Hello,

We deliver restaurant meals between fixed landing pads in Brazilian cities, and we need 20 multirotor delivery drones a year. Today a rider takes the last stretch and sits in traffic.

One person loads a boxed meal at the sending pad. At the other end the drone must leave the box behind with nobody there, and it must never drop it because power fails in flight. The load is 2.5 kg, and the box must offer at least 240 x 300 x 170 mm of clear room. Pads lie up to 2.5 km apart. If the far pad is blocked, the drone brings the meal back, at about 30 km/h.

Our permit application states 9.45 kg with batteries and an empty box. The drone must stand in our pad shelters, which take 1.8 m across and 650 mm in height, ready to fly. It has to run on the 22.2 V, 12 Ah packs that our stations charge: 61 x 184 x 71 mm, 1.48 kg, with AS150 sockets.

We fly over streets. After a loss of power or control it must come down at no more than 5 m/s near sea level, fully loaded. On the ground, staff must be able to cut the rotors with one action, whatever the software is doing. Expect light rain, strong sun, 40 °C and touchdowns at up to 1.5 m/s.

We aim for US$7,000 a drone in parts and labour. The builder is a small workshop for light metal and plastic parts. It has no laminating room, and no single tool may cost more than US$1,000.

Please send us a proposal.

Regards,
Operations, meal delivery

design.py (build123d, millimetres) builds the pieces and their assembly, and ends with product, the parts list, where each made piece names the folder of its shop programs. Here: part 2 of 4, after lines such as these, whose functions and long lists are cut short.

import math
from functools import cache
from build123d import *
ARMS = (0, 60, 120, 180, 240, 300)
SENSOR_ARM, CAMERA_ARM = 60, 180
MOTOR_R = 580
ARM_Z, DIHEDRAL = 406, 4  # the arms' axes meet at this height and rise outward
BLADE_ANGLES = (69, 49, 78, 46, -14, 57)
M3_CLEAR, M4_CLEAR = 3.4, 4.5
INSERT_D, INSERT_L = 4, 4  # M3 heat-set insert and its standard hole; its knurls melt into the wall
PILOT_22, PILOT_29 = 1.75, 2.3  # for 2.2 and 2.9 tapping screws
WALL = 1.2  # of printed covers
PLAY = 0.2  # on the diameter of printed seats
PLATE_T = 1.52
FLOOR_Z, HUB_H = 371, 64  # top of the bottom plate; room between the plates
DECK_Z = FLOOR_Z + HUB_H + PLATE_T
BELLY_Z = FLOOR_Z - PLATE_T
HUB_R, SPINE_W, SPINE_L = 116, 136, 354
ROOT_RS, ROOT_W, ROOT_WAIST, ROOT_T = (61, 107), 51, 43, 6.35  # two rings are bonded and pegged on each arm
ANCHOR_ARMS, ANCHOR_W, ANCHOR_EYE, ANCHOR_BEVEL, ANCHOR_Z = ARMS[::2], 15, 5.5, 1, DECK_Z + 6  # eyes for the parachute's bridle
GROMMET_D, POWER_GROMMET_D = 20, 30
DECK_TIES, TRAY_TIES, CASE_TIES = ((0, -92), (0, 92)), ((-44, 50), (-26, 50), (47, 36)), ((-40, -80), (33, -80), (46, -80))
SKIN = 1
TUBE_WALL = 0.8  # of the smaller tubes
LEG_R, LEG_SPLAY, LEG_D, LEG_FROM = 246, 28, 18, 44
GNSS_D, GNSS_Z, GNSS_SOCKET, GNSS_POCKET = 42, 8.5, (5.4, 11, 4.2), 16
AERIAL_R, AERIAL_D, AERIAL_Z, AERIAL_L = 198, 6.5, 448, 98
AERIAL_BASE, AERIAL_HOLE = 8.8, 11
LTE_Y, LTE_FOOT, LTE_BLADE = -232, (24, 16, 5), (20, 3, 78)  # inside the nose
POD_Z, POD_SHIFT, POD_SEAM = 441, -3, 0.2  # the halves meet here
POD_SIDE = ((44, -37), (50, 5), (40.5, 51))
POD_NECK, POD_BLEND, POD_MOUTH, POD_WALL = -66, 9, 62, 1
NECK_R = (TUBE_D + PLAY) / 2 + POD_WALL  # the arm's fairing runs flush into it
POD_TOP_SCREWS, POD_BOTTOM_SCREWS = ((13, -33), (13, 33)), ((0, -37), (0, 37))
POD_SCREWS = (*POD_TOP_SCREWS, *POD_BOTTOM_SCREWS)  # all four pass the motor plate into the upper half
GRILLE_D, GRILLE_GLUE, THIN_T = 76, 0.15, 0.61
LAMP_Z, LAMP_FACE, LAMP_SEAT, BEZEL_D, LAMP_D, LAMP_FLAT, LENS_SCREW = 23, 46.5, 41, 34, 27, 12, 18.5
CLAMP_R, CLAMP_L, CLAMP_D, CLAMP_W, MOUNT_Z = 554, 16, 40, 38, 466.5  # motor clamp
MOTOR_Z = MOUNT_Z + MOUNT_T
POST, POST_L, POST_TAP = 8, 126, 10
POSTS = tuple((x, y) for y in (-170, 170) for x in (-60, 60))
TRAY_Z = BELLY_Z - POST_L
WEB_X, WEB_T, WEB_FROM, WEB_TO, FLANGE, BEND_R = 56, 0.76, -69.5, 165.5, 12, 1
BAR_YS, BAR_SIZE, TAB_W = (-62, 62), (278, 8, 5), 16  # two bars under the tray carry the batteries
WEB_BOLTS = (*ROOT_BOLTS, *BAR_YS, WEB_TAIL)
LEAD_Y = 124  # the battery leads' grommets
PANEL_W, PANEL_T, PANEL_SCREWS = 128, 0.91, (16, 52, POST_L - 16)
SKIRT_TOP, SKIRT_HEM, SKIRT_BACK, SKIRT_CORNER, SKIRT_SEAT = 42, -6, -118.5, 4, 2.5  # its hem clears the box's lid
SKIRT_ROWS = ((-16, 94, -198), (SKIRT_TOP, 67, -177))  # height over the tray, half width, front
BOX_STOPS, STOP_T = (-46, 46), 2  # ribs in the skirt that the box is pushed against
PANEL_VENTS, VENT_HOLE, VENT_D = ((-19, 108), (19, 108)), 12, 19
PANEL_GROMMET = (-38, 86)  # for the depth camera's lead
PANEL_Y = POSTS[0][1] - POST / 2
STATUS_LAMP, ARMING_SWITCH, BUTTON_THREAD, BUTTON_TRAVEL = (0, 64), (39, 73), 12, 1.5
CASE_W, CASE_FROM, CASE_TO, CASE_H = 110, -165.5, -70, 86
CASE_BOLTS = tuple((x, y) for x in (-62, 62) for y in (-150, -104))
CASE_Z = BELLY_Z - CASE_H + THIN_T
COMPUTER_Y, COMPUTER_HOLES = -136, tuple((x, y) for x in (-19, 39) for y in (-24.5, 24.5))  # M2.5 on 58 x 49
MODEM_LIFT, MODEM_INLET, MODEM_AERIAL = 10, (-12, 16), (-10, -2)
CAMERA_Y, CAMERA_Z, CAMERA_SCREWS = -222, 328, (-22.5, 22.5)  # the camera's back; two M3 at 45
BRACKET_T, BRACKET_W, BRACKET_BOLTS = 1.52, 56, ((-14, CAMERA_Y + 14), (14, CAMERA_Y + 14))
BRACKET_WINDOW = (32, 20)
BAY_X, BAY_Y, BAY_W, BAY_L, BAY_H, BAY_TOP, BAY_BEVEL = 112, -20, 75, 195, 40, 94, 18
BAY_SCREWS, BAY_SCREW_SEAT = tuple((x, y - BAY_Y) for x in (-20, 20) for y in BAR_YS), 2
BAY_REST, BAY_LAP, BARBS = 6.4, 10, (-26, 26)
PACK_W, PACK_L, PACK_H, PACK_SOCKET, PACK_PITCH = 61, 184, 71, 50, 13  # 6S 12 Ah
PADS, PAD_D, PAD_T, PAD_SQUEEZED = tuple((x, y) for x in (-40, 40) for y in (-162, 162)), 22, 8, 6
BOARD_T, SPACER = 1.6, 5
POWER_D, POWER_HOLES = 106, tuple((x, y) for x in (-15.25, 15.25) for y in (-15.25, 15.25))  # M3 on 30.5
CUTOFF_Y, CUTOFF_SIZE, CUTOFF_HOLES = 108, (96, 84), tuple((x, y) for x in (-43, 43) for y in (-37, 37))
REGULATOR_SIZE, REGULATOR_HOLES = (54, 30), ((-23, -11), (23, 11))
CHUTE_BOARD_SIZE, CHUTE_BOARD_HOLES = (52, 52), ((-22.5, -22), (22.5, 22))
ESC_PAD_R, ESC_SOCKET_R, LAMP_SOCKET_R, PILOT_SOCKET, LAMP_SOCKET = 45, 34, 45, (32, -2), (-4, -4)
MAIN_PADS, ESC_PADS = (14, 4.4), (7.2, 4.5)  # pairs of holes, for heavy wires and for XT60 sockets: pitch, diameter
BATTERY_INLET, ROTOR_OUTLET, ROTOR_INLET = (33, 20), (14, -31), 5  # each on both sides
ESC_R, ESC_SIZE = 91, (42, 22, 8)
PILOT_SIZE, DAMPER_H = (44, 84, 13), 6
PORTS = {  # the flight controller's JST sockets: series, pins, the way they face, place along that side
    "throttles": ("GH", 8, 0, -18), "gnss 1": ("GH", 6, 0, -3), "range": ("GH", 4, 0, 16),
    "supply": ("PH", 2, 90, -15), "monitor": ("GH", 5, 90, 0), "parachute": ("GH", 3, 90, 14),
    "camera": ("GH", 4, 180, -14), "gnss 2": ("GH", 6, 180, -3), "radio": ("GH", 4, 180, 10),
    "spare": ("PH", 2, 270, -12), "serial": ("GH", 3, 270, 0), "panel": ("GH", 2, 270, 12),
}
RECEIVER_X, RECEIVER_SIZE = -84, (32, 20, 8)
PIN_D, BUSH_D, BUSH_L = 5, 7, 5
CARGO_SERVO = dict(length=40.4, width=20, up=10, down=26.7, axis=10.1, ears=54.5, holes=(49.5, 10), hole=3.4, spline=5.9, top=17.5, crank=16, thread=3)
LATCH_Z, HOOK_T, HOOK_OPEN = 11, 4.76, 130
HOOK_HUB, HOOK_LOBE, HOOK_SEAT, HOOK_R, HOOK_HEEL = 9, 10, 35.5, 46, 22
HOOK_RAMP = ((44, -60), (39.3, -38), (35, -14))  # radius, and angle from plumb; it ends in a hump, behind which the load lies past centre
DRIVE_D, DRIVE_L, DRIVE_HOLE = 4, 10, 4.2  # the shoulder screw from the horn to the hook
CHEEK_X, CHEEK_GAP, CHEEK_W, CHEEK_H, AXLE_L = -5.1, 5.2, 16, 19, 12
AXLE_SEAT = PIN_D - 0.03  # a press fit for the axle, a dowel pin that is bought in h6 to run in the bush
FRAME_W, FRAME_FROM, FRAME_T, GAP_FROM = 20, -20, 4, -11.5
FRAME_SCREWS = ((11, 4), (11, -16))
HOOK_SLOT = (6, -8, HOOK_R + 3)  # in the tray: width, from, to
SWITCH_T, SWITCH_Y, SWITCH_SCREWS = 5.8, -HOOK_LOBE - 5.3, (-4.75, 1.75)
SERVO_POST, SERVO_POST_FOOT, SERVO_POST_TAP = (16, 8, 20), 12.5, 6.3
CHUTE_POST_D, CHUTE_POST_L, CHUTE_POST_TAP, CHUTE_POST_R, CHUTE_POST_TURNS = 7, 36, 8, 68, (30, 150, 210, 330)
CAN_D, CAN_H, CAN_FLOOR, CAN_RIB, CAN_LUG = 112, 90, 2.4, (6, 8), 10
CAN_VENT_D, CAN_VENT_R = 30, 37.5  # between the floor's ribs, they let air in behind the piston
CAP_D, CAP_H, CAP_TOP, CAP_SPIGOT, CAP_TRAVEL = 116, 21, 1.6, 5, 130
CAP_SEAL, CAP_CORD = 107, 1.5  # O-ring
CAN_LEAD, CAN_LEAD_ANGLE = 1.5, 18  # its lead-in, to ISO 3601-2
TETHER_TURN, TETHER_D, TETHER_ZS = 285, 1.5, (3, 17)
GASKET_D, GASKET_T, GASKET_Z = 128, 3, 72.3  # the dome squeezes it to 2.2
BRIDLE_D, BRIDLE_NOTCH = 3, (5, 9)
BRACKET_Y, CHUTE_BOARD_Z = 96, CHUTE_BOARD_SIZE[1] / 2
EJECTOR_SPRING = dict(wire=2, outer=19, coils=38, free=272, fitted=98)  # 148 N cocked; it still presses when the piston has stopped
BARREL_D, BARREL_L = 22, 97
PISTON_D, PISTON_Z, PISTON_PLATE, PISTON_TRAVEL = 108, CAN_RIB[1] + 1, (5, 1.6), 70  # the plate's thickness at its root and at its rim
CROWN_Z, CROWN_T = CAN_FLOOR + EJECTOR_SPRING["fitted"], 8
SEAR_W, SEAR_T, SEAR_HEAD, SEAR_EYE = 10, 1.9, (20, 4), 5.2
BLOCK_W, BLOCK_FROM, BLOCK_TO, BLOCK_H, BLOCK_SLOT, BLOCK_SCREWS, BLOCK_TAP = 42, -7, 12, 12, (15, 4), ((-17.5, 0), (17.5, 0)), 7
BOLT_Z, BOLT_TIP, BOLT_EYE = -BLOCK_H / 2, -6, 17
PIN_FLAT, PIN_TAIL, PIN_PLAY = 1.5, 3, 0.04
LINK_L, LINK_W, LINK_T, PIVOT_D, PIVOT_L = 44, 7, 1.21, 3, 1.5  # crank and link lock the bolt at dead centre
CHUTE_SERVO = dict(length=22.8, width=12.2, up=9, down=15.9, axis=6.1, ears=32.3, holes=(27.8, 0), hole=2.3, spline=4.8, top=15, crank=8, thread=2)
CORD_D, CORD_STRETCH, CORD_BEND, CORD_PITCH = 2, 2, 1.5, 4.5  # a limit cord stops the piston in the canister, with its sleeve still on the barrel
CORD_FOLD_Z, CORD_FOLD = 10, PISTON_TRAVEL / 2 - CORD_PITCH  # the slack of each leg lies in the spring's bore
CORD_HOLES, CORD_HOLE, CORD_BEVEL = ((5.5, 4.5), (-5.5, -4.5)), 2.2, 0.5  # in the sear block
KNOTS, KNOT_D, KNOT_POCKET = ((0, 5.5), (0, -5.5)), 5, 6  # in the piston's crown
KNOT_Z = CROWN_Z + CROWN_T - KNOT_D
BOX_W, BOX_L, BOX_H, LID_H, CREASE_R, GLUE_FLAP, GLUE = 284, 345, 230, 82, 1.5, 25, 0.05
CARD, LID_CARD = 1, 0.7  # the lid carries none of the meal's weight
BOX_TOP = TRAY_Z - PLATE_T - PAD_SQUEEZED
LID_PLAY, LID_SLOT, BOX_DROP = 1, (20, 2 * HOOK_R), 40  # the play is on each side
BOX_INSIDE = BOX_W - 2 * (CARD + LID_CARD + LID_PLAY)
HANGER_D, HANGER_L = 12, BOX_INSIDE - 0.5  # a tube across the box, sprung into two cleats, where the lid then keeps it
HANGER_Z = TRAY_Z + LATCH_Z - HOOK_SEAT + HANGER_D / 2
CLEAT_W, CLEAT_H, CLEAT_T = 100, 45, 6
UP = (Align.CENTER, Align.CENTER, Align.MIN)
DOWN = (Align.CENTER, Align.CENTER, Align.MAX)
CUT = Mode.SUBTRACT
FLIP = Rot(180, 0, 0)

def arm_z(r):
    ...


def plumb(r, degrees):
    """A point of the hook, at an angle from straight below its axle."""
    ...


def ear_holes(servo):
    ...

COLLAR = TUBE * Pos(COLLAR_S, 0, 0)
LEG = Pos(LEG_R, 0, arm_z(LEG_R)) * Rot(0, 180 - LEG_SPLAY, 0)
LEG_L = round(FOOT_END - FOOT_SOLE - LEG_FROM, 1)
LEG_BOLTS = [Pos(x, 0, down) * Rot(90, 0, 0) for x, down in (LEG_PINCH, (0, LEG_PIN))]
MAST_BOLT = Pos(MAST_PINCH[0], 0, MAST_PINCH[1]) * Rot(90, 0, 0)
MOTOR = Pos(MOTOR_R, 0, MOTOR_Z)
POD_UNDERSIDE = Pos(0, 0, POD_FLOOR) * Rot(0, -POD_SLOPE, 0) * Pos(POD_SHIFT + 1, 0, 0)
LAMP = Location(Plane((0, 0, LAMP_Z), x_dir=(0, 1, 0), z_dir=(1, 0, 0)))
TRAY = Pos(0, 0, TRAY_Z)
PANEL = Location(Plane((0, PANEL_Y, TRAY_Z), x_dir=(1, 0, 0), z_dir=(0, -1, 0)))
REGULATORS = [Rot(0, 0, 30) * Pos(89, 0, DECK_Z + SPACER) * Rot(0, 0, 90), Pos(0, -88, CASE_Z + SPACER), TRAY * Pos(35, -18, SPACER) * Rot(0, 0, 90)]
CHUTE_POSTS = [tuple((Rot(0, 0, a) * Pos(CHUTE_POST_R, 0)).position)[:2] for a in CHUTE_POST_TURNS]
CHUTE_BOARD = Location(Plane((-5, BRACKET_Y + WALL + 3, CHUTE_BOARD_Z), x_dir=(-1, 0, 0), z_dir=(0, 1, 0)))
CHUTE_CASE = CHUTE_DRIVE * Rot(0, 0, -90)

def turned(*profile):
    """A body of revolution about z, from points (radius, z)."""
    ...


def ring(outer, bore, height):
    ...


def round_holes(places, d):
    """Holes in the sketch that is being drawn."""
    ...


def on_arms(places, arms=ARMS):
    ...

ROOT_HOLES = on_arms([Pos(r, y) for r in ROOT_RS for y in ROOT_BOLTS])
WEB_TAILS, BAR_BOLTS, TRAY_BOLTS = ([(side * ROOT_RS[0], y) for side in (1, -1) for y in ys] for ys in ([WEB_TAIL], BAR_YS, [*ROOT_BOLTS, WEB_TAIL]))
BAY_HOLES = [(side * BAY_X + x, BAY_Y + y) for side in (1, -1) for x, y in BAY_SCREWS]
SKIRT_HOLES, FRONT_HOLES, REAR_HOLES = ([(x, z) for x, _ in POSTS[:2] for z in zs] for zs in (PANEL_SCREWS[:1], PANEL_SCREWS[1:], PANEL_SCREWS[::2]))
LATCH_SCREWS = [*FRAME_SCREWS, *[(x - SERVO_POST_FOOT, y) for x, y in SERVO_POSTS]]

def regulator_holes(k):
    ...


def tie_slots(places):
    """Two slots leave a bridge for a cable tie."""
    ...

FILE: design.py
@cache
def pod_body(inset):
    with BuildPart() as pod:
        with BuildSketch(Plane.XZ):
            with BuildLine():
                side = [(r - inset * 1.05, z) for r, z in POD_SIDE]
                ThreePointArc(*side)
                Polyline(side[-1], (0, side[-1][1]), (0, side[0][1]), side[0])
            make_face()
        revolve(axis=Axis.Z)
        split(bisect_by=Plane.XY.offset(POD_SIDE[-1][1] - inset), keep=Keep.BOTTOM)
        split(bisect_by=Plane(Pos(-POD_SHIFT, 0) * POD_UNDERSIDE).offset(inset))
        flats = pod.faces().filter_by(GeomType.PLANE)
        fillet(flats.edges(), 5 - inset)
        with Locations(Pos(-POD_SHIFT, 0, arm_z(MOTOR_R) - POD_Z) * Rot(0, -90 - DIHEDRAL, 0)):
            Cylinder(NECK_R - inset, -POD_NECK + inset, align=UP)
        neck = pod.faces().filter_by(GeomType.CYLINDER).sort_by(Axis.X)[0]
        fillet(neck.edges().filter_by(GeomType.BSPLINE), POD_BLEND + inset)
    return Pos(POD_SHIFT, 0) * pod.part


def make_pod_top():
    seat = MOTOR_Z - POD_Z
    with BuildPart() as bosses:
        with Locations(*[(x, y, seat) for x, y in POD_SCREWS]):
            Cylinder(3.3, 30, align=UP)
        add(pod_body(POD_WALL / 2), mode=Mode.INTERSECT)
    with BuildPart() as top:
        add(pod_body(0))
        add(pod_body(POD_WALL), mode=CUT)
        split(bisect_by=Plane.XY)
        add(bosses.part)
        with BuildSketch(Plane(LAMP).offset(LAMP_FACE)):
            Circle(BEZEL_D / 2)
            with Locations((0, -LENS_SCREW)):
                Circle(4.2)
        extrude(amount=LAMP_SEAT - 2 - LAMP_FACE)
        with Locations(LAMP * Pos(0, 0, LAMP_FACE)):
            CounterBoreHole(LAMP_D / 2 - 2, LAMP_D / 2 + 0.2, LAMP_FACE - LAMP_SEAT, 10)
            with Locations((0, -LENS_SCREW)):
                Hole(PILOT_22 / 2, 6.5)
                Cylinder(4, 3, align=UP, mode=CUT)
            Cylinder(BEZEL_D / 2 + 0.5, 3, align=UP, mode=CUT)
        with Locations(LAMP * Pos(0, LAMP_FLAT + PLAY + 1, LAMP_SEAT)):  # keys the board
            Box(13, 2, 2 * (BOARD_T - PLAY))
        with Locations((0, 0, seat + 10)):
            Cylinder(POD_MOUTH / 2, 30, align=UP, mode=CUT)
        with Locations(*[(x, y, seat) for x, y in POD_SCREWS]):
            Cylinder(PILOT_29 / 2, 9, align=UP, mode=CUT)
    return top.part


POD_POST_FLOOR = 3


def make_pod_bottom():
    seat, bore = MOUNT_Z - POD_Z, POD_SIDE[1][0] - POD_WALL
    with BuildPart() as posts:
        with Locations(*[(x, y, seat) for x, y in POD_BOTTOM_SCREWS]):
            Cylinder(4.3, 60, align=DOWN)
        split(bisect_by=Plane(POD_UNDERSIDE).offset(POD_WALL / 2))
    with BuildPart() as lips:  # they locate the upper half
        add(Pos(POD_SHIFT, 0) * turned((bore + 0.2, -4), (bore + 0.5, -POD_SEAM), (bore - 0.4, -POD_SEAM), (bore - 0.4, 2.6), (bore - 1.4, 2.6), (bore - 1.4, -1.5)))
        with BuildSketch():
            with Locations((POD_SHIFT, 0)):
                with PolarLocations(1, 2, start_angle=90):
                    Polygon((0, 0), (60, -48), (60, 48), align=None)
        extrude(amount=10, both=True, mode=Mode.INTERSECT)
    with BuildPart() as bottom:
        add(pod_body(0))
        add(pod_body(POD_WALL), mode=CUT)
        split(bisect_by=Plane.XY.offset(-POD_SEAM), keep=Keep.BOTTOM)
        add(posts.part)
        add(lips.part)
        with Locations(POD_UNDERSIDE):
            Cylinder(POD_MOUTH / 2, 4 * WALL, mode=CUT)
        with Locations(*[(x, y, seat - POD_POST_FLOOR) for x, y in POD_BOTTOM_SCREWS]):
            Cylinder(3.2, 60, align=DOWN, mode=CUT)
            Cylinder(M3_CLEAR / 2, 10, mode=CUT)
    return bottom.part


def make_grille():
    with BuildPart() as grille:
        with BuildSketch():
            Circle(GRILLE_D / 2)
            round_holes([(x - POD_SHIFT - 1, y) for x, y in POD_BOTTOM_SCREWS], 8)
            for x in range(-24, 25, 6):
                with Locations((x, 0)):
                    SlotOverall(2 * round(math.sqrt((POD_MOUTH / 2 - 2) ** 2 - x * x)), 3, rotation=90, mode=CUT)
        extrude(amount=THIN_T)
    return grille.part


LENS_T = 1.5


def make_lens():
    """Its rim presses the lamp board on its seat."""
    with BuildPart() as lens:
        with BuildSketch(Plane.XZ):
            with BuildLine():
                crown = TangentArc((0, 4), (BEZEL_D / 2 - 3, LENS_T), tangent=(1, 0))
                rim = LAMP_SEAT + BOARD_T - LAMP_FACE
                Polyline(crown @ 1, (BEZEL_D / 2 - 1, LENS_T), (BEZEL_D / 2 - 1, 0), (LAMP_D / 2, 0), (LAMP_D / 2, rim), (LAMP_D / 2 - 1, rim), (LAMP_D / 2 - 1, 0.5), (0, 0.5), crown @ 0)
            make_face()
        revolve(axis=Axis.Z)
        with BuildSketch():
            with Locations((0, 1 - LENS_SCREW)):
                SlotOverall(8, 6, rotation=90)
            round_holes([(0, -LENS_SCREW)], 2.4)
        extrude(amount=LENS_T)
    return lens.part


# ---------------------------------------------------------------- Belly module
def make_tray():
    """Closed under the boards; only its front, below the avionics case, has a window."""
    width, start, stop = HOOK_SLOT
    with BuildPart() as tray:
        with BuildSketch() as outline:
            Rectangle(SPINE_W, SPINE_L)
            with Locations(*[(0, y) for y in BAR_YS]):  # outriggers over the bars
                Rectangle(BAR_SIZE[0], TAB_W)
            fillet(outline.vertices(), 5)
            with Locations((0, PANEL_Y + 0.3)):  # for the box's stops
                RectangleRounded(2 * BOX_STOPS[1] + 3 * STOP_T, 10, 1, align=(Align.CENTER, Align.MAX), mode=CUT)
            round_holes(POSTS, M4_CLEAR)
            round_holes([*TRAY_BOLTS, *BAR_BOLTS, *BAY_HOLES, *LATCH_SCREWS, *regulator_holes(2), *[(x, y + CUTOFF_Y) for x, y in CUTOFF_HOLES]], M3_CLEAR)
            with Locations((0, (start + stop) / 2)):
                RectangleRounded(width, stop - start, 1, mode=CUT)
            with Locations((0, -114)):
                RectangleRounded(106, 70, 8, mode=CUT)
            add(tie_slots(TRAY_TIES), mode=CUT)
        extrude(amount=PLATE_T)
    return tray.part


BAR_HOLES = [x for x, y in (*BAR_BOLTS, *BAY_HOLES) if y == BAR_YS[0]]


def make_battery_bar():
    """It is bonded under the tray and hangs on both webs; the two packs balance on its ends."""
    with BuildPart() as bar:
        Box(*BAR_SIZE, align=DOWN)
        with Locations(*[(x, 0) for x in BAR_HOLES]):
            Hole(1.5)
    return bar.part


def make_belly_post():
    with BuildPart() as post:
        Box(POST, POST, POST_L, align=UP)
        with Locations((0, 0, 0), (0, 0, POST_L)):
            Cylinder(2, 2 * POST_TAP, mode=CUT)
        with Locations(*[(0, 0, z) for z in PANEL_SCREWS]):
            Cylinder(1.5, POST, rotation=(90, 0, 0), mode=CUT)
    return post.part


def bent_section(plane, middle, t, radius):
    """The section of a bent sheet, from the corners of its middle line."""
    with BuildSketch(plane) as section:
        with BuildLine():
            FilletPolyline(*middle, radius=radius + t / 2)
        trace(line_width=t)
    return section.sketch


def make_belly_web():
    """A channel that walls the belly, and carries the batteries' and the cargo's weight up into the hub. Its bolts stand close to its bends."""
    half, t = (POST_L - WEB_T) / 2, WEB_T
    with BuildPart() as web:
        extrude(bent_section(Plane.XZ.offset(-WEB_TO), [(FLANGE, -half), (t / 2, -half), (t / 2, half), (FLANGE, half)], t, BEND_R), amount=WEB_TO - WEB_FROM, dir=(0, -1, 0))
        with Locations(*[(ROOT_RS[0] - WEB_X, y) for y in WEB_BOLTS]):
            Hole(M3_CLEAR / 2)
        with BuildSketch(Plane.YZ):
            with Locations((LEAD_Y, 0)):
                Circle(POWER_GROMMET_D / 2)
        extrude(amount=2 * t, both=True, mode=CUT)
    return web.part


def make_avionics_case():
    """z = 0 is the top of its floor, whose end is folded down to shut the room between the webs."""
    side, top, t = (CASE_W - THIN_T) / 2, CASE_H - 1.5 * THIN_T, THIN_T
    middle = [(-side - FLANGE, top), (-side, top), (-side, -t / 2), (side, -t / 2), (side, top), (side + FLANGE, top)]
    with BuildPart() as case:
        extrude(bent_section(Plane.XZ.offset(-CASE_TO), middle, t, BEND_R), amount=CASE_TO - CASE_FROM, dir=(0, -1, 0))
        wall = CASE_TO + BEND_R + 2 * t
        extrude(bent_section(Plane.YZ, [(CASE_TO, -t / 2), (wall, -t / 2), (wall, TRAY_Z + 0.5 - CASE_Z)], t, BEND_R), amount=side - BEND_R - 2 * t, both=True)
        with Locations(*CASE_BOLTS, *regulator_holes(1)):
            Hole(M3_CLEAR / 2)
        with Locations(*[p for p in ROOT_HOLES if p.position.Y < CASE_TO and abs(p.position.X) < side]):  # a key reaches the arms' screws
            Hole(3.5)
        with Locations(*[(x, y + COMPUTER_Y) for x, y in COMPUTER_HOLES]):
            Hole(1.4)
        extrude(tie_slots(CASE_TIES), amount=-t, mode=CUT)
    return case.part


def make_camera_bracket():
    """The origin is the outside of its corner."""
    t, drop = BRACKET_T, BELLY_Z - CAMERA_Z
    with BuildPart() as bracket:
        extrude(bent_section(Plane.YZ, [(22, -t / 2), (t / 2, -t / 2), (t / 2, -drop - 7)], t, 2), amount=BRACKET_W / 2, both=True)
        with Locations(*[(x, y - CAMERA_Y) for x, y in BRACKET_BOLTS]):
            Hole(M3_CLEAR / 2)
        with BuildSketch(Plane.XZ):
            with Locations(*[(x, -drop) for x in CAMERA_SCREWS]):
                Circle(M3_CLEAR / 2)
            with Locations((0, -drop / 2)):
                RectangleRounded(*BRACKET_WINDOW, 5)
        extrude(amount=2 * t, both=True, mode=CUT)
    return bracket.part


def panel_outline(foot, holes):
    with BuildSketch() as outline:
        with Locations((0, (foot + POST_L) / 2)):
            RectangleRounded(PANEL_W, POST_L - foot - 2 * PLAY, 2)
        round_holes(holes, M3_CLEAR)
    return outline.sketch


def make_front_panel():
    with BuildPart() as panel:
        with BuildSketch():
            add(panel_outline(SKIRT_TOP, FRONT_HOLES))
            round_holes([STATUS_LAMP], 5.1)
            round_holes([ARMING_SWITCH], BUTTON_THREAD + PLAY)
            round_holes(PANEL_VENTS, VENT_HOLE)
            round_holes([PANEL_GROMMET], GROMMET_D)
        extrude(amount=PANEL_T)
    return panel.part


def make_rear_panel():
    with BuildPart() as panel:
        extrude(panel_outline(0, REAR_HOLES), amount=THIN_T)
    return panel.part


def skirt_body(inset):
    with BuildPart() as body:
        for z, half, front in SKIRT_ROWS:
            with BuildSketch(Plane.XY.offset(z)):
                with Locations((0, (front + SKIRT_BACK) / 2)):
                    RectangleRounded(2 * (half - inset), SKIRT_BACK - front - 2 * inset, SKIRT_CORNER - inset)
        loft(ruled=True)
        split(bisect_by=Plane.XY.offset(SKIRT_TOP - inset), keep=Keep.BOTTOM)
    return body.part


def make_belly_skirt():
    """It shuts the belly under the avionics case, and flares out over the box's front edge."""
    fore, aft = ((Align.CENTER, side, Align.MAX) for side in (Align.MAX, Align.MIN))
    height, inside = SKIRT_TOP - SKIRT_ROWS[0][0], CASE_W + 3 * PLAY
    with BuildPart() as ribs:
        with Locations(*[(x, PANEL_Y, SKIRT_TOP) for x, _ in SKIRT_HOLES]):  # pads on the front posts
            Box(POST + 1, 30, SKIRT_TOP - PANEL_SCREWS[0] + 5, align=fore)
        with Locations(*[(x, PANEL_Y, SKIRT_TOP) for x in BOX_STOPS]):
            Box(STOP_T, 30, height, align=fore)
        add(skirt_body(WALL / 2), mode=Mode.INTERSECT)
    with BuildPart() as skirt:
        add(skirt_body(0))
        add(skirt_body(WALL), mode=CUT)
        add(ribs.part)
        with Locations((0, SKIRT_BACK - WALL, SKIRT_TOP)):  # two walls run on to the webs
            Box(inside + 2 * WALL, CASE_TO - SKIRT_BACK + WALL, SKIRT_TOP, align=aft)
        for width, length, z in ((inside, SPINE_L, SKIRT_TOP), (PANEL_W + 3 * PLAY, POST + 2 * PLAY, SKIRT_TOP), (SPINE_W + 1, SPINE_L, PLAY), (BOX_W, BOX_L, SKIRT_HEM)):
            with Locations((0, PANEL_Y, z)):  # room for the case, the posts, the tray and the box
                Box(width, length, height, align=aft, mode=CUT)
        with Locations(*[TRAY.inverse() * PANEL * Pos(x, z, SKIRT_SEAT + 15) for x, z in SKIRT_HOLES]):
            CounterBoreHole(M3_CLEAR / 2, 3.2, 15, 20)
    return skirt.part


BARB_Z = BAY_H - 4


def make_battery_tray():
    with BuildPart() as tray:
        with BuildSketch():
            RectangleRounded(BAY_W, BAY_L, 5)
        extrude(amount=BAY_H)
        offset(amount=-WALL, openings=tray.faces().sort_by(Axis.Z)[-1])
        with Locations(*[(0, y) for _, y in BAY_SCREWS[:2]]):  # the pack lies on these bars
            Box(BAY_W - WALL, 10, BAY_REST, align=UP)
        with GridLocations(0, 25, 1, 2):  # and these take the strap's pull
            Box(BAY_W - WALL, 3, BAY_REST, align=UP)
        with GridLocations(36, (BAY_L + PACK_L) / 2, 2, 2):  # end stops, on which the cover stands
            Box(2, (BAY_L - PACK_L) / 2 - 1, BAY_H - BAY_LAP, align=UP)
        with Locations(*[(x, y, BAY_REST) for x, y in BAY_SCREWS]):
            CounterBoreHole(M3_CLEAR / 2, 3.2, BAY_REST - BAY_SCREW_SEAT, BAY_REST)
        with BuildSketch():
            with GridLocations(PACK_W + 1, 0, 2, 1):  # for the strap
                Rectangle(3, 22)
            with Locations((0, -68), (0, 46)):
                RectangleRounded(52, 34, 6)
        extrude(amount=WALL, mode=CUT)
        with Locations(*[(x, 0, BARB_Z) for x in BARBS]):
            Box(9, BAY_L + 2, 4.5, align=DOWN, mode=CUT)
    return tray.part


def battery_cover(side):
    width, length, foot = BAY_W - 2 * WALL - 2 * PLAY, BAY_L - 2 * WALL - 2 * PLAY, BAY_H - BAY_LAP
    with BuildPart() as cover:
        with Locations((0, 0, foot)):
            Box(width, length, BAY_TOP - foot, align=UP)
        chamfer(cover.edges().group_by(Axis.Z)[-1].sort_by(Axis.X)[-1 if side > 0 else 0], BAY_BEVEL)
        fillet(cover.edges().filter_by(lambda e: e.center().Z > foot + 1), 4)
        offset(amount=-WALL, openings=cover.faces().sort_by(Axis.Z)[0])
        for x in BARBS:
            with BuildSketch(Plane.YZ.offset(x)):
                Polygon((length / 2, BARB_Z - 4), (length / 2 + 0.8, BARB_Z - 0.8), (length / 2 + 0.8, BARB_Z - PLAY), (length / 2, BARB_Z - PLAY), align=None)
                mirror(about=Plane.YZ)
            extrude(amount=4, both=True)
        with Locations((-side * width / 2, 0, foot)):  # open toward the belly, so that it comes off sideways
            Box(10, length - 4, PACK_H + BAY_REST - BAY_H + 2, align=UP, mode=CUT)
        with Locations((0, length / 2, foot)):  # for the plug
            Box(18, 10, 44, align=UP, mode=CUT)
    return cover.part


def make_right_battery_cover():
    return battery_cover(1)


def make_left_battery_cover():
    return battery_cover(-1)


def make_box_pad():
    with BuildPart() as pad:
        Cylinder(PAD_D / 2, PAD_T, align=UP)
    return pad.part


# ---------------------------------------------------------------- Cargo latch
def make_latch_frame():
    """A fork whose cheeks stand on the tray."""
    corner = (Align.MIN, Align.MAX, Align.MIN)
    with BuildPart() as frame:
        with Locations((CHEEK_X, CHEEK_W / 2)):
            Box(FRAME_W, CHEEK_W / 2 - FRAME_FROM, FRAME_T, align=corner)
            Box(AXLE_L, CHEEK_W / 2 - FRAME_FROM, LATCH_Z - SWITCH_T / 2, align=corner)  # the switch's seat
            Box(AXLE_L, CHEEK_W, CHEEK_H, align=corner)
        with BuildSketch():
            SlotOverall(-2 * GAP_FROM, CHEEK_GAP, rotation=90)
        extrude(amount=CHEEK_H, mode=CUT)
        with Locations((0, 0, LATCH_Z)):
            Cylinder(AXLE_SEAT / 2, 2 * AXLE_L, rotation=(0, 90, 0), mode=CUT)
        with Locations(*FRAME_SCREWS):
            Hole(1.5)
        with Locations(*[(-x, SWITCH_Y) for x in SWITCH_SCREWS]):
            Hole(1)
    return frame.part


def make_cargo_hook():
    """Drawn shut. Its ramp runs in under the hanger of a box that stands on the ground, and lifts it against the pads."""
    throat, crank = HANGER_D / 2 + 1, CARGO_SERVO["crank"]
    with BuildPart() as hook:
        with BuildSketch() as outline:
            with BuildLine():
                ramp = ThreePointArc(*[plumb(*point) for point in HOOK_RAMP])
                seat = CenterArc((0, throat - HOOK_SEAT), throat, 259, 116)
                back = ThreePointArc(*[plumb(HOOK_R, a) for a in (HOOK_HEEL, 0, HOOK_RAMP[0][1])])
                Line(ramp @ 1, seat @ 0)
                Polyline(seat @ 1, (0, 0), (HOOK_HUB, 0), back @ 0)
                Line(back @ 1, ramp @ 0)
            make_face()
            fillet(outline.vertices().sort_by(Axis.X)[-1], 6)
            fillet(outline.vertices().sort_by(Axis.X)[:2], 0.8)
            Circle(HOOK_HUB)
            with Locations((-HOOK_LOBE / 2, 0)):  # presses the lock switch
                Circle(HOOK_LOBE / 2)
            with Locations((crank / 2, 0)):
                SlotCenterToCenter(crank, 10)
            round_holes([(0, 0)], BUSH_D)
            round_holes([(crank, 0)], DRIVE_HOLE)
        extrude(amount=HOOK_T)
    return hook.part


def make_servo_post():
    """The servo's ear lies on the face x = 0."""
    with BuildPart() as post:
        Box(*SERVO_POST, align=(Align.MAX, Align.CENTER, Align.MIN))
        with Locations(*[(0, 0, LATCH_Z + y) for _, y in ear_holes(CARGO_SERVO)[:2]]):
            Cylinder(1.5, 2 * SERVO_POST_TAP, rotation=(0, 90, 0), mode=CUT)
        with Locations((-SERVO_POST_FOOT, 0)):
            Cylinder(1.5, SERVO_POST_TAP, align=UP, mode=CUT)
    return post.part


# ---------------------------------------------------------------- Parachute
def make_parachute_bolt():
    """Along x, with the eye for the link at the origin."""
    with BuildPart() as pin:
        with BuildSketch(Plane.YZ.offset(-PIN_TAIL)):
            Circle((PIN_D - PIN_PLAY) / 2)
        extrude(amount=BOLT_EYE - BOLT_TIP + PIN_TAIL)
        chamfer(pin.edges().sort_by(Axis.X)[-1], 1)
        with Locations((0, 0, PIN_FLAT)):
            Box(LINK_W + 2, PIN_D, PIN_D, align=UP, mode=CUT)
        Hole(1)
    return pin.part


LINK_BORE = PIVOT_D + 0.1


def make_link():
    with BuildPart() as link:
        with BuildSketch():
            with Locations((-LINK_L / 2, 0)):
                SlotCenterToCenter(LINK_L, LINK_W)
            round_holes([(0, 0), (-LINK_L, 0)], LINK_BORE)
        extrude(amount=LINK_T)
    return link.part


def make_ejector_spring():
    return ring(EJECTOR_SPRING["outer"], EJECTOR_SPRING["outer"] - 2 * EJECTOR_SPRING["wire"], EJECTOR_SPRING["fitted"])


def make_spring_barrel():
    """It guides the spring inside and the piston outside."""
    return ring(BARREL_D, BARREL_D - 2 * TUBE_WALL, BARREL_L)


SEAR_DROP = CROWN_Z - BOLT_Z - (SEAR_EYE - PIN_D + PIN_PLAY) / 2


def make_sear():
    """Its head lies on the spring at y = 0 and its eye hangs on the bolt, so that only metal is stretched while the ejector is cocked."""
    with BuildPart() as sear:
        with BuildSketch():
            Rectangle(*SEAR_HEAD, align=(Align.CENTER, Align.MIN))
            Rectangle(SEAR_W, SEAR_DROP, align=(Align.CENTER, Align.MAX))
            with Locations((0, -SEAR_DROP)):
                Circle(SEAR_W / 2)
                Circle(SEAR_EYE / 2, mode=CUT)
        extrude(amount=SEAR_T)
    return sear.part


def make_sear_block():
    """It lies under the canister's floor, right below the spring, and bears the bolt on both sides of the sear."""
    with BuildPart() as block:
        with BuildSketch():
            with Locations((0, (BLOCK_FROM + BLOCK_TO) / 2)):
                Rectangle(BLOCK_W, BLOCK_TO - BLOCK_FROM)
            SlotOverall(*BLOCK_SLOT, mode=CUT)
        extrude(amount=-BLOCK_H)
        with Locations((0, 0, BOLT_Z)):
            Cylinder(BUSH_D / 2, BLOCK_W, rotation=(90, 0, 0), mode=CUT)
        with Locations(*BLOCK_SCREWS):
            Hole(1.5, BLOCK_TAP)
        with Locations(*CORD_HOLES, *at(CORD_HOLES, -BLOCK_H, FLIP)):
            CounterSinkHole(CORD_HOLE / 2, CORD_HOLE / 2 + CORD_BEVEL, counter_sink_angle=90)
    return block.part

def make_limit_cord():
    """It passes under the sear block and up through the spring on both sides of the sear, to two stopper knots in the piston's crown. Nylon, whose stretch cushions the stop."""
    (x, y), under, fold_top = CORD_HOLES[0], -BLOCK_H - CORD_D / 2, CORD_FOLD_Z + CORD_FOLD
    rise = [(x, under), (x, 0), (CORD_PITCH, CORD_D)]
    fold = [(CORD_PITCH, fold_top), (0, fold_top), (0, CORD_FOLD_Z), (-CORD_PITCH, CORD_FOLD_Z), (-CORD_PITCH, fold_top)]
    with BuildPart() as leg:
        with BuildLine() as path:
            FilletPolyline((0, 0, under), *[(u, y, z) for u, z in rise + fold], (*KNOTS[0], CROWN_Z), (*KNOTS[0], KNOT_Z), radius=CORD_BEND)
        with BuildSketch(Plane((0, 0, under), z_dir=(x, y, 0))):
            Circle(CORD_D / 2)
        sweep(path=path.wire())
        with Locations((*KNOTS[0], KNOT_Z)):
            Cylinder(KNOT_D / 2, KNOT_D, align=UP)
        fillet(leg.edges().filter_by(GeomType.CIRCLE).group_by(SortBy.LENGTH)[-1], CORD_D / 2)
    with BuildPart() as cord:
        with PolarLocations(0, len(KNOTS)):
            add(leg.part)
    return cord.part


def make_parachute_post():
    with BuildPart() as post:
        Cylinder(CHUTE_POST_D / 2, CHUTE_POST_L, align=UP)
        with Locations((0, 0, 0), (0, 0, CHUTE_POST_L)):
            Cylinder(1.5, 2 * CHUTE_POST_TAP, mode=CUT)
    return post.part


def bridle_notches():
    with BuildSketch() as notches:
        with Locations(*on_arms([Pos(CAN_D / 2, 0)], ANCHOR_ARMS)):
            SlotOverall(2 * BRIDLE_D + 1.5, BRIDLE_NOTCH[0])
    return notches.sketch


def make_canister():
    """It comes off its posts packed and cocked, by four screws outside it."""
    r, (rib_w, rib_h) = CAN_D / 2, CAN_RIB
    ears = [(CHUTE_CASE * Pos(x, y, 2.5)).position for x, y in ear_holes(CHUTE_SERVO)]
    with BuildPart() as can:
        add(turned((r - 1, GASKET_Z - 10), (GASKET_D / 2, GASKET_Z - 1), (GASKET_D / 2, GASKET_Z), (r - 1, GASKET_Z)))  # the gasket's ledge
        extrude(bridle_notches(), amount=CAN_H, mode=CUT)
        Cylinder(r, CAN_H, align=UP)
        with BuildSketch():
            with Locations(*on_arms([Pos(CHUTE_POST_R - CAN_LUG, 0)], CHUTE_POST_TURNS)):
                SlotCenterToCenter(2 * CAN_LUG, CAN_LUG)
            round_holes(CHUTE_POSTS, M3_CLEAR)
        extrude(amount=rib_h)
        for ear in ears:  # two webs carry the servo and the board's wall
            side = math.copysign(1, ear.X)
            with Locations((ear.X + side * 4, 0)):
                Box(WALL, BRACKET_Y + WALL, CHUTE_BOARD_Z, align=(Align.CENTER, Align.MIN, Align.MIN))
            with Locations((ear.X + side * 1.1, ear.Y)):
                Box(6.8, 8, ear.Z, align=UP)
            with Locations(ear):
                Hole(PILOT_22 / 2, ear.Z)
        with Locations((CHUTE_BOARD.position.X, BRACKET_Y + WALL / 2)):
            Box(CHUTE_BOARD_SIZE[0], WALL, 2 * CHUTE_BOARD_Z, align=UP)
        for screw in at(CHUTE_BOARD_HOLES, 0, frame=CHUTE_BOARD):
            with Locations((screw.position.X, screw.position.Y)):
                Box(5, 6, screw.position.Z + 3, align=(Align.CENTER, Align.MAX, Align.MIN))
            with Locations(screw):
                Hole(PILOT_22 / 2, 7)
        with Locations((0, 0, CAN_FLOOR)):
            Cylinder(r - WALL, CAN_H, align=UP, mode=CUT)
        with Locations((0, 0, CAN_H)):
            Cone(r - WALL, r - WALL + CAN_LEAD * math.tan(math.radians(CAN_LEAD_ANGLE)), CAN_LEAD, align=DOWN, mode=CUT)
        with PolarLocations(0, 6, start_angle=CHUTE_POST_TURNS[0]):  # ribs take the recoil and the limit cord's pull to the lugs
            Box(r - WALL / 2, rib_w, rib_h, align=(Align.MIN, Align.CENTER, Align.MIN))
        Cylinder(BARREL_D / 2 + 2.5, rib_h, align=UP)
        with Locations((0, 0, CAN_FLOOR)):
            Cylinder((BARREL_D + PLAY) / 2, rib_h, align=UP, mode=CUT)
        with BuildSketch():
            SlotOverall(*BLOCK_SLOT)
            with Locations(*BLOCK_SCREWS):
                Circle(M3_CLEAR / 2)
            with PolarLocations(CAN_VENT_R, 6):
                Circle(CAN_VENT_D / 2)
            for x, y in CORD_HOLES:  # here the limit cord turns into the spring's bore
                with Locations(((x + math.copysign(CORD_PITCH, x)) / 2, y)):
                    SlotCenterToCenter(abs(x) - CORD_PITCH, CORD_HOLE + 2 * PLAY)
        extrude(amount=CAN_FLOOR, mode=CUT)
        extrude(Pos(0, 0, CAN_H) * bridle_notches(), amount=-BRIDLE_NOTCH[1], mode=CUT)
    return can.part


SLEEVE_R = BARREL_D / 2 + PLAY + WALL


def make_piston():
    """A plate on a long sleeve, which slides on the barrel; its rim runs clear of the canister. z = 0 is the canister's underside."""
    root, rim = (PISTON_Z + t for t in PISTON_PLATE)
    top = CROWN_Z + CROWN_T
    with BuildPart() as piston:
        add(turned((0, CROWN_Z), (SLEEVE_R - WALL, CROWN_Z), (SLEEVE_R - WALL, PISTON_Z + WALL), (SLEEVE_R, PISTON_Z), (PISTON_D / 2, PISTON_Z), (PISTON_D / 2, rim),
                   (SLEEVE_R, root), (SLEEVE_R, top - 1), (SLEEVE_R - 1, top), (0, top)))
        with Locations((0, 0, CROWN_Z)):
            Box(SEAR_HEAD[0] + PLAY, SEAR_T + PLAY, SEAR_HEAD[1], align=UP, mode=CUT)
        with Locations(*at(KNOTS, top)):  # the knots lie sunk, clear of the canopy
            CounterBoreHole(CORD_HOLE / 2 + PLAY, KNOT_POCKET / 2, KNOT_D, CROWN_T)
        with PolarLocations(PISTON_D / 2 - 8, 4):  # they let air in behind it
            Hole(3)
    return piston.part


def make_parachute_cap():
    """A plug that its O-ring keeps in until the canopy pushes it out. z = 0 lies on the canister's rim."""
    r, spigot, bore = CAP_D / 2, CAN_D / 2 - WALL - PLAY, CAP_SEAL / 2 - WALL
    groove = [(spigot, -1.5), (CAP_SEAL / 2, -1.5), (CAP_SEAL / 2, -3), (spigot, -4)]  # one flank is sloped, to print without support
    with BuildPart() as cap:
        add(turned((0, CAP_H), (r - 1, CAP_H), (r, CAP_H - 1), (r, 0), (spigot, 0), *groove, (spigot, 0.5 - CAP_SPIGOT), (spigot - 0.5, -CAP_SPIGOT), (bore, -CAP_SPIGOT),
                   (bore, 0), (r - WALL, r - WALL - bore), (r - WALL, CAP_H - CAP_TOP), (0, CAP_H - CAP_TOP)))
        with Locations(*[Rot(0, 0, TETHER_TURN) * Pos(r, 0, z) * Rot(0, 90, 0) for z in TETHER_ZS]):
            Hole(TETHER_D / 2 + PLAY, 6)
    return cap.part


def make_cap_seal():
    with BuildPart() as seal:
        Torus((CAP_SEAL + CAP_CORD) / 2, CAP_CORD / 2)
    return seal.part


def make_dome_gasket():
    with BuildPart() as gasket:
        add(ring(GASKET_D, CAN_D, GASKET_T))
        extrude(bridle_notches(), amount=GASKET_T, mode=CUT)
    return gasket.part


def make_canopy():
    """Packed round the piston's sleeve."""
    root, rim = (PISTON_Z + t for t in PISTON_PLATE)
    r, shoulder, top = CAP_SEAL / 2 - WALL - 0.5, CAN_H - BRIDLE_NOTCH[1], CAN_H + CAP_H - CAP_TOP
    return turned((SLEEVE_R, root), (PISTON_D / 2, rim), (PISTON_D / 2, shoulder - 2), (r, shoulder), (r, top - 5), (r - 5, top), (SLEEVE_R + 2, top))


# ---------------------------------------------------------------- Box
def card_tray(width, length, height, t):
    """An open tray folded from one blank; the long walls' flaps are glued inside the short ones."""
    bend, half = CREASE_R + t, t / 2
    flap_y = length / 2 - t - GLUE - half
    with BuildPart() as tray:
        for plane, span, depth in ((Plane.XZ, width / 2 - half, length / 2 - t - GLUE - bend), (Plane.YZ, length / 2 - half, width / 2 - bend)):
            extrude(bent_section(plane, [(-span, height), (-span, half), (span, half), (span, height)], t, CREASE_R), amount=depth, both=True)
        for side in (1, -1):
            wall, tip = side * (width / 2 - half), side * (width / 2 - GLUE_FLAP)
            flaps = bent_section(Plane.XY.offset(bend + t), [(tip, -flap_y), (wall, -flap_y), (wall, flap_y), (tip, flap_y)], t, CREASE_R)
            extrude(flaps, amount=height - bend - t, dir=(0, 0, 1))
    return tray.part


def make_box():
    return card_tray(BOX_INSIDE + 2 * CARD, BOX_L - 2 * (2 * LID_CARD + GLUE + LID_PLAY), BOX_H - LID_CARD - 2 * GLUE, CARD)


def make_box_lid():
    with BuildPart() as lid:
        add(card_tray(BOX_W, BOX_L, LID_H, LID_CARD))
        with BuildSketch():
            RectangleRounded(*LID_SLOT, 3)
        extrude(amount=LID_CARD, mode=CUT)
    return lid.part


def make_hanger():
    return ring(HANGER_D, HANGER_D - 2 * TUBE_WALL, HANGER_L)


def make_box_cleat():
    """Glued inside a long wall, it takes the meal's weight to the hanger, which lies on the origin."""
    top = BOX_TOP - LID_CARD - HANGER_Z
    with BuildPart() as cleat:
        with BuildSketch() as outline:
            with Locations((0, top)):
                Trapezoid(CLEAT_W, CLEAT_H, 55, align=(Align.CENTER, Align.MAX))
            fillet(outline.vertices(), 4)
            round_holes([(0, -PLAY / 2)], HANGER_D + PLAY)
        extrude(amount=CLEAT_T)
    return cleat.part


# ---------------------------------------------------------------- Boards, drawn bare
def bare_board(size, *drilled):
    with BuildPart() as board:
        with BuildSketch():
            if isinstance(size, tuple):
                RectangleRounded(*size, 2)
            else:
                Circle(size / 2)
            for places, d in drilled:
                round_holes(places, d)
        extrude(amount=BOARD_T)
    return board.part


def wire_holes(places, pads):
    pitch, d = pads
    return [place * Pos(x, 0) for place in places for x in (-pitch / 2, pitch / 2)], d


def make_distribution_board():
    outlets = on_arms([Rot(0, 0, 30) * Pos(ESC_PAD_R, 0) * Rot(0, 0, 90)])
    return bare_board(POWER_D, (POWER_HOLES, 3.2), wire_holes([Pos(side * ROTOR_INLET, 0) * Rot(0, 0, 90) for side in (1, -1)], MAIN_PADS), wire_holes(outlets, ESC_PADS))


def make_cutoff_board():
    return bare_board(CUTOFF_SIZE, (CUTOFF_HOLES, 3.2), wire_holes([Pos(side * x, y) for x, y in (BATTERY_INLET, ROTOR_OUTLET) for side in (1, -1)], MAIN_PADS))


def make_regulator_board():
    return bare_board(REGULATOR_SIZE, (REGULATOR_HOLES, 3.2))


def make_parachute_board():
    return bare_board(CHUTE_BOARD_SIZE, (CHUTE_BOARD_HOLES, 2.7))


def make_lamp_board():
    with BuildPart() as board:
        add(bare_board(LAMP_D))
        split(bisect_by=Plane.XZ.offset(-LAMP_FLAT))
    return board.part


# ---------------------------------------------------------------- Bought units
def cased(length, width, height, corner=2):
    with BuildPart() as unit:
        with BuildSketch():
            RectangleRounded(length, width, corner)
        extrude(amount=height)
        chamfer(unit.edges().group_by(Axis.Z)[-1], corner / 3)
    return unit.part


def port_mouth(name):
    _, _, facing, along = PORTS[name]
    return Rot(0, 0, facing) * Pos(PILOT_SIZE[facing // 90 % 2] / 2, along, PILOT_SIZE[2] / 2)


def jst_pocket(series, pins):
    """Twice the depth, the width and the height of a JST GH or PH socket."""
    return (6.4, 1.25 * pins + 1.5, 4.4) if series == "GH" else (9.4, 2 * pins + 2, 4.7)


def make_flight_controller():
    with BuildPart() as unit:
        add(cased(*PILOT_SIZE, 3))
        for name, (series, pins, _, _) in PORTS.items():
            with Locations(port_mouth(name)):
                Box(*jst_pocket(series, pins), mode=CUT)
    return unit.part


RECEIVER_SOCKET = (RECEIVER_SIZE[0] / 2, -3, RECEIVER_SIZE[2] / 2)


def make_radio_receiver():
    with BuildPart() as unit:
        add(cased(*RECEIVER_SIZE))
        with Locations(RECEIVER_SOCKET):
            Box(*jst_pocket("GH", 4), mode=CUT)
    return unit.part


def make_battery():
    with BuildPart() as pack:
        add(cased(PACK_W, PACK_L, PACK_H, 5))
        with Locations(*[(0, PACK_L / 2, PACK_SOCKET + side * PACK_PITCH / 2) for side in (1, -1)]):  # AS150 sockets, 7 mm
            Cylinder(3.5, 28, rotation=(90, 0, 0), mode=CUT)
    return pack.part


def make_speed_controller():
    with BuildPart() as unit:
        add(cased(*ESC_SIZE))
        with Locations((3, 0, ESC_SIZE[2])):  # ribs of the heat spreader
            with GridLocations(0, 4, 1, 5):
                Box(16, 2, 4, mode=CUT)
    return unit.part


def make_battery_strap():
    with BuildPart() as strap:
        with BuildSketch(Plane.XZ):
            with Locations((0, (BAY_REST + PACK_H) / 2)):
                RectangleRounded(PACK_W + 2, BAY_REST + PACK_H + 2, 1)
                Rectangle(PACK_W, BAY_REST + PACK_H, mode=CUT)
        extrude(amount=10, both=True)
    return strap.part


def make_computer():
    with BuildPart() as unit:
        with BuildSketch():
            RectangleRounded(85, 56, 3)
            round_holes(COMPUTER_HOLES, 2.7)
        extrude(amount=BOARD_T)
        for x, y, length, width, height in ((8, -2, 26, 26, 7), (10, 24.5, 50, 5, MODEM_LIFT), (-34, -14, 10, 5, 6), (-34, 4, 9, 5, 4), (-34, 18, 8, 6, 6)):
            with Locations((x, y, BOARD_T)):  # heat sink, the modem's header, USB, serial and supply sockets
                Box(length, width, height, align=UP)
    return unit.part


def make_modem():
    with BuildPart() as unit:
        with BuildSketch():
            with Locations((10, 0)):
                RectangleRounded(65, 56, 3)
            round_holes(COMPUTER_HOLES, 2.7)
        extrude(amount=BOARD_T)
        with Locations((10, 0, BOARD_T)):
            Box(30, 30, 3, align=UP)
        with Locations((*MODEM_INLET, BOARD_T)):
            Box(8, 6, 6, align=UP)
    return unit.part


def make_lte_aerial():
    with BuildPart() as aerial:
        add(cased(*LTE_FOOT))
        add(cased(*LTE_BLADE, 1))
    return aerial.part


def make_depth_camera():
    """It looks along -y from its back at y = 0."""
    with BuildPart() as camera:
        with BuildSketch(Plane.XZ):
            SlotOverall(90, 25)
        extrude(amount=25)
        fillet(camera.faces().filter_by(Axis.Y).edges(), 2.5)
        with Locations(*[(x, 0, 0) for x in CAMERA_SCREWS]):
            Cylinder(1.5, 12, rotation=(90, 0, 0), mode=CUT)
        with Locations((-25, -25, 0)):
            Cylinder(5.5, 4, rotation=(90, 0, 0), mode=CUT)
    return camera.part


def make_camera_lens():
    return turned((0, 0), (5.5, 0), (5.5, 1.8), (4, 1.8), (3.5, 1), (0, 1.4))


def down_sensor(plate, body, lenses, screws):
    """A sensor behind a face plate that closes its housing; it looks down."""
    with BuildPart() as unit:
        with BuildSketch():
            RectangleRounded(*plate, 3.5)
            round_holes([(0, y) for y in screws], 2.4)
        extrude(amount=-1.5)
        Box(*body, align=UP)
        with Locations(*[(0, y, -1.5) for y in lenses]):
            Cylinder(7, 1.5, align=DOWN)
            Cylinder(5.5, 4, mode=CUT)
    return unit.part


def make_satellite_receiver():
    with BuildPart() as unit:
        Cylinder(GNSS_D / 2, BOARD_T, align=UP)
        Box(25, 25, BOARD_T + 4, align=UP)  # patch aerial
        Box(*GNSS_SOCKET, align=DOWN)
        with Locations(Pos(0, 0, -GNSS_SOCKET[2]) * Rot(0, 90, 0)):
            Box(*jst_pocket("GH", 6), mode=CUT)
    return unit.part


def make_aerial_socket():
    """SMA, 1/4-36."""
    return turned((0, -8), (4, -8), (4, 0), (3.175, 0), (3.175, 6), (0, 6))


def make_aerial():
    r = AERIAL_D / 2
    return turned((3.175, 0), (AERIAL_BASE / 2, 0), (AERIAL_BASE / 2, 9), (r, 12), (r - 0.5, AERIAL_L - 7), (r + 0.3, AERIAL_L - 6), (r + 0.3, AERIAL_L - 1.5), (r - 1, AERIAL_L), (0, AERIAL_L), (0, 7), (3.175, 7))


def servo_case(servo):
    middle = servo["axis"] - servo["length"] / 2
    with BuildPart() as case:
        with BuildSketch(Plane.XY.offset(-servo["down"])):
            with Locations((middle, 0)):
                RectangleRounded(servo["length"], servo["width"], 1)
        extrude(amount=servo["down"] + servo["up"])
        with BuildSketch():
            with Locations((middle, 0)):
                RectangleRounded(servo["ears"], servo["width"] - 1, 1)
            round_holes(ear_holes(servo), servo["hole"])
        extrude(amount=2.5)
        with Locations((0, 0, servo["up"])):
            Cylinder(servo["spline"], 1.6, align=UP)
            Cylinder(servo["spline"] / 2 + 0.03, 10, mode=CUT)
    return case.part


def servo_horn(servo):
    """The splined output with its clamped and tapped metal horn."""
    with BuildPart() as horn:
        with Locations((0, 0, servo["top"])):
            Cylinder(servo["spline"] / 2, servo["top"] - servo["up"] + 5, align=DOWN)
            Cylinder(servo["spline"] / 2 + 1.5, 4, align=DOWN)
        with BuildSketch(Plane.XY.offset(servo["top"])):
            with Locations((servo["crank"] / 2, 0)):
                SlotCenterToCenter(servo["crank"], servo["thread"] + 4)
            round_holes([(servo["crank"], 0)], servo["thread"])
        extrude(amount=-3)
    return horn.part


def make_lock_switch():
    with BuildPart() as case:
        with Locations((sum(SWITCH_SCREWS) / 2, -1.75)):
            Box(12.8, 6.5, SWITCH_T)
            with Locations((-5, 5), (0, 5), (5, 5)):
                Box(0.5, 3.5, 1.2)
        with Locations(*[(x, 0) for x in SWITCH_SCREWS]):
            Hole(1.05)
        with Locations((0, -5)):
            Cylinder(0.85, 4.4, rotation=(90, 0, 0), mode=CUT)
    return case.part


def make_switch_plunger():
    return turned((0, 0), (0.8, 0), (0.8, 2.4), (0, 2.4))


def make_arming_switch():
    r = BUTTON_THREAD / 2
    with BuildPart() as switch:
        add(turned((0, -18), (r - 1, -18), (r - 1, -12), (r, -12), (r, 0), (r + 1, 0), (r + 1, 0.7), (r + 0.2, 1.5), (4.6, 1.5), (4.6, -2.6), (0, -2.6)))
        with Locations((-2.5, 0, -18), (2.5, 0, -18)):
            Box(0.5, 2.2, 5, align=DOWN)
    return switch.part


def make_arming_button():
    return turned((0, -1), (4.5, -1), (4.5, 1.6), (4.3, 1.8), (0, 1.8))


def make_vent():
    return turned((0, 0), (VENT_D / 2, 0), (VENT_D / 2, 0.8), (VENT_HOLE / 2, 0.8), (VENT_HOLE / 2, 0.4), (0, 0.4))


def make_status_lamp():
    with BuildPart() as lamp:
        add(turned((0, 0), (2.9, 0), (2.9, 1), (2.5, 1), (2.5, 8.6), (0, 8.6)))
        fillet(lamp.edges().sort_by(Axis.Z)[-1], 2.4)
        with Locations((-1.25, 0), (1.25, 0)):
            Box(0.5, 0.5, 4, align=DOWN)
    return lamp.part


def grommet(hole, t=PLATE_T):
    """It sits in a plate from z = 0 upward."""
    r, bore = hole / 2, hole / 2 - 2.5
    return turned((bore, -2), (r + 2.5, -2), (r + 2.5, 0), (r, 0), (r, t), (r + 2.5, t), (r + 2.5, t + 2), (bore, t + 2))


def make_web_grommet():
    """A snap bushing for thin sheet; its head bears on z = 0."""
    r, catch = (POWER_GROMMET_D - PLAY) / 2, WEB_T + 0.1
    with BuildPart() as barbs:
        add(turned((r - 0.5, catch), (r + 0.6, catch), (r + 0.6, catch + 0.4), (r - 0.5, 5)))
        Box(4, 3 * r, 12, mode=Mode.INTERSECT)
    with BuildPart() as bushing:
        add(turned((r - 2.4, -1.6), (r + 1.8, -1.6), (r + 1.8, 0), (r, 0), (r, 9.5), (r - 1, 9.5), (r - 1, 0), (r - 2.4, 0)))
        with BuildSketch(Plane.XZ):  # two fingers
            Rectangle(6, 7.5, align=(Align.CENTER, Align.MIN))
            with Locations((0, catch)):
                Rectangle(4, 7.5, align=(Align.CENTER, Align.MIN), mode=CUT)
        extrude(amount=2 * r, both=True, mode=CUT)
        add(barbs.part)
    return bushing.part


# ---------------------------------------------------------------- Standard parts
def socket_head(profile, key, top):
    with BuildPart() as screw:
        add(turned(*profile))
        with BuildSketch(Plane.XY.offset(top)):
            RegularPolygon(key / 2, 6, major_radius=False)
        extrude(amount=-0.55 * key, mode=CUT)
    return screw.part


@cache
def cap_screw(d, length):
    head, key = {2: (3.8, 1.5), 2.5: (4.5, 2), 3: (5.5, 2.5)}[d]
    return socket_head([(0, -length), (d / 2, -length), (d / 2, 0), (head / 2, 0), (head / 2, d), (0, d)], key, d)


@cache
def button_screw(d, length):
    r, high = 0.95 * d, 0.55 * d
    return socket_head([(0, -length), (d / 2, -length), (d / 2, 0), (r, 0), (r, 0.2 * high), (0.75 * r, 0.7 * high), (0.45 * r, high), (0, high)], {3: 2, 4: 2.5}[d], high)


@cache
def tapping_screw(d, length, blunt=False):
    """Blunt ones go where wires pass their tips."""
    r, high = 0.95 * d, 0.83 * d
    tip, point = (0.36 * d, 0.2 * d) if blunt else (0.1 * d, 0.8 * d)
    with BuildPart() as screw:
        add(turned((0, -length), (tip, -length), (d / 2, point - length), (d / 2, 0), (r, 0), (r, 0.55 * high), (0.65 * r, high), (0, high)))
        with Locations(Pos(0, 0, high), Pos(0, 0, high) * Rot(0, 0, 90)):
            Box(d, d / 5, high, mode=CUT)
    return screw.part


def shoulder_screw(thread, shoulder, head, key):
    """Each of its three lengths is given by its diameter and height."""
    (a, depth), (b, neck), (c, high) = thread, shoulder, head
    return socket_head([(0, -depth), (a / 2, -depth), (a / 2, 0), (b / 2, 0), (b / 2, neck), (c / 2, neck), (c / 2, neck + high), (0, neck + high)], key, neck + high)


@cache
def nut(d):
    flats, body, high = {2.5: (5, 2, 2), 3: (5.5, 2.4, 4), 4: (7, 3.2, 5), 12: (14, 3, 3)}[d]
    with BuildPart() as piece:
        with BuildSketch():
            RegularPolygon(flats / 2, 6, major_radius=False)
        extrude(amount=body)
        Cylinder(0.47 * flats, high, align=UP)
        Hole(d / 2)
    return piece.part


def make_insert():
    return turned((1.5, 0), (INSERT_D / 2, 0), (INSERT_D / 2, -INSERT_L), (1.5, -INSERT_L))


def make_hook_axle():
    r = PIN_D / 2
    return turned((0, 0), (r - 0.5, 0), (r, 0.5), (r, AXLE_L - 0.5), (r - 0.5, AXLE_L), (0, AXLE_L))


def at(points, z, turn=Rot(0, 0, 0), frame=Location()):
    return [frame * Pos(x, y, z) * turn for x, y in points]


def copies(piece, places):
    return [place * piece for place in places]


def names(piece, count=1, lot=0):
    """The copies of one lot, such as the four screws of the third arm."""
    return [f"{piece}-{lot * count + k + 1}" for k in range(count)]


def spot(frame, x=0, y=0, z=0):
    return [round(v, 3) for v in (frame * Pos(x, y, z)).position]


def way(frame, x=0, y=0, z=0):
    return [round(v, 6) for v in ((frame * Pos(x, y, z)).position - frame.position).normalized()]


WORLD = Location()
FRAMES = [Rot(0, 0, a) for a in ARMS]
ROTORS = [frame * MOTOR * Rot(0, 0, blade - a) for frame, a, blade in zip(FRAMES, ARMS, BLADE_ANGLES)]
SENSOR, CAMERA = Rot(0, 0, SENSOR_ARM), Rot(0, 0, CAMERA_ARM)
ESCS = [frame * Rot(0, 0, 30) * Pos(ESC_R, 0, FLOOR_Z) for frame in FRAMES]
PILOT = Pos(0, 0, DECK_Z + DAMPER_H)
CASE = Pos(0, 0, CASE_Z)
COMPUTER = CASE * Pos(0, COMPUTER_Y, SPACER)
CUTOFF = TRAY * Pos(0, CUTOFF_Y, SPACER)
DEPTH_CAMERA = Pos(0, CAMERA_Y, CAMERA_Z)
AERIAL = CAMERA * Pos(AERIAL_R, 0, AERIAL_Z)
LTE_AERIAL = Pos(0, LTE_Y, FLOOR_Z + SKIN)
MODEM = COMPUTER * Pos(0, 0, BOARD_T + MODEM_LIFT)
LOCK_SWITCH = TRAY * Pos(0, SWITCH_Y, LATCH_Z) * Rot(0, 0, 180)
BOARD_SEATS = [*at(POWER_HOLES, FLOOR_Z + SPACER), *at(CUTOFF_HOLES, 0, frame=CUTOFF), *[p for r in REGULATORS for p in at(REGULATOR_HOLES, 0, frame=r)]]
# Where each board screw's head and nut bear; on the tray the screws point upward, away from the box
BOARD_FACES = [(p * Pos(0, 0, BOARD_T), p * FLIP * Pos(0, 0, SPACER + (THIN_T if CASE_Z < p.position.Z < BELLY_Z else PLATE_T)))[::-1 if p.position.Z < CASE_Z else 1] for p in BOARD_SEATS]
WEBS = [TRAY * Pos(0, 0, POST_L / 2) * Rot(0, turn, 0) * Pos(WEB_X, 0) for turn in (0, 180)]
LEG_BOLT_SEATS = [LEG * bolt for bolt in LEG_BOLTS]
MAST_BOLT_SEAT = COLLAR * MAST_BOLT
FOOT = LEG * Pos(0, 0, LEG_FROM + LEG_L)
INNER_RINGS = [f"{'Anchor' if a in ANCHOR_ARMS else 'Inner'} ring-{k // 2 + 1}" for k, a in enumerate(ARMS)]
RECEIVER = Pos(RECEIVER_X, 0, DECK_Z)
ABOVE, BELOW, AFT, FORE, RIGHT, LEFT = [0, 0, 1], [0, 0, -1], [0, 1, 0], [0, -1, 0], [1, 0, 0], [-1, 0, 0]
SIX = range(1, len(ARMS) + 1)


def put(what, come_from=ABOVE, travel=40):
    return {"put": [what] if isinstance(what, str) else what, "from": come_from, "travel": travel}


def group(name, first, *steps):
    return {"group": name, "steps": [{"put": [first]}, *steps]}
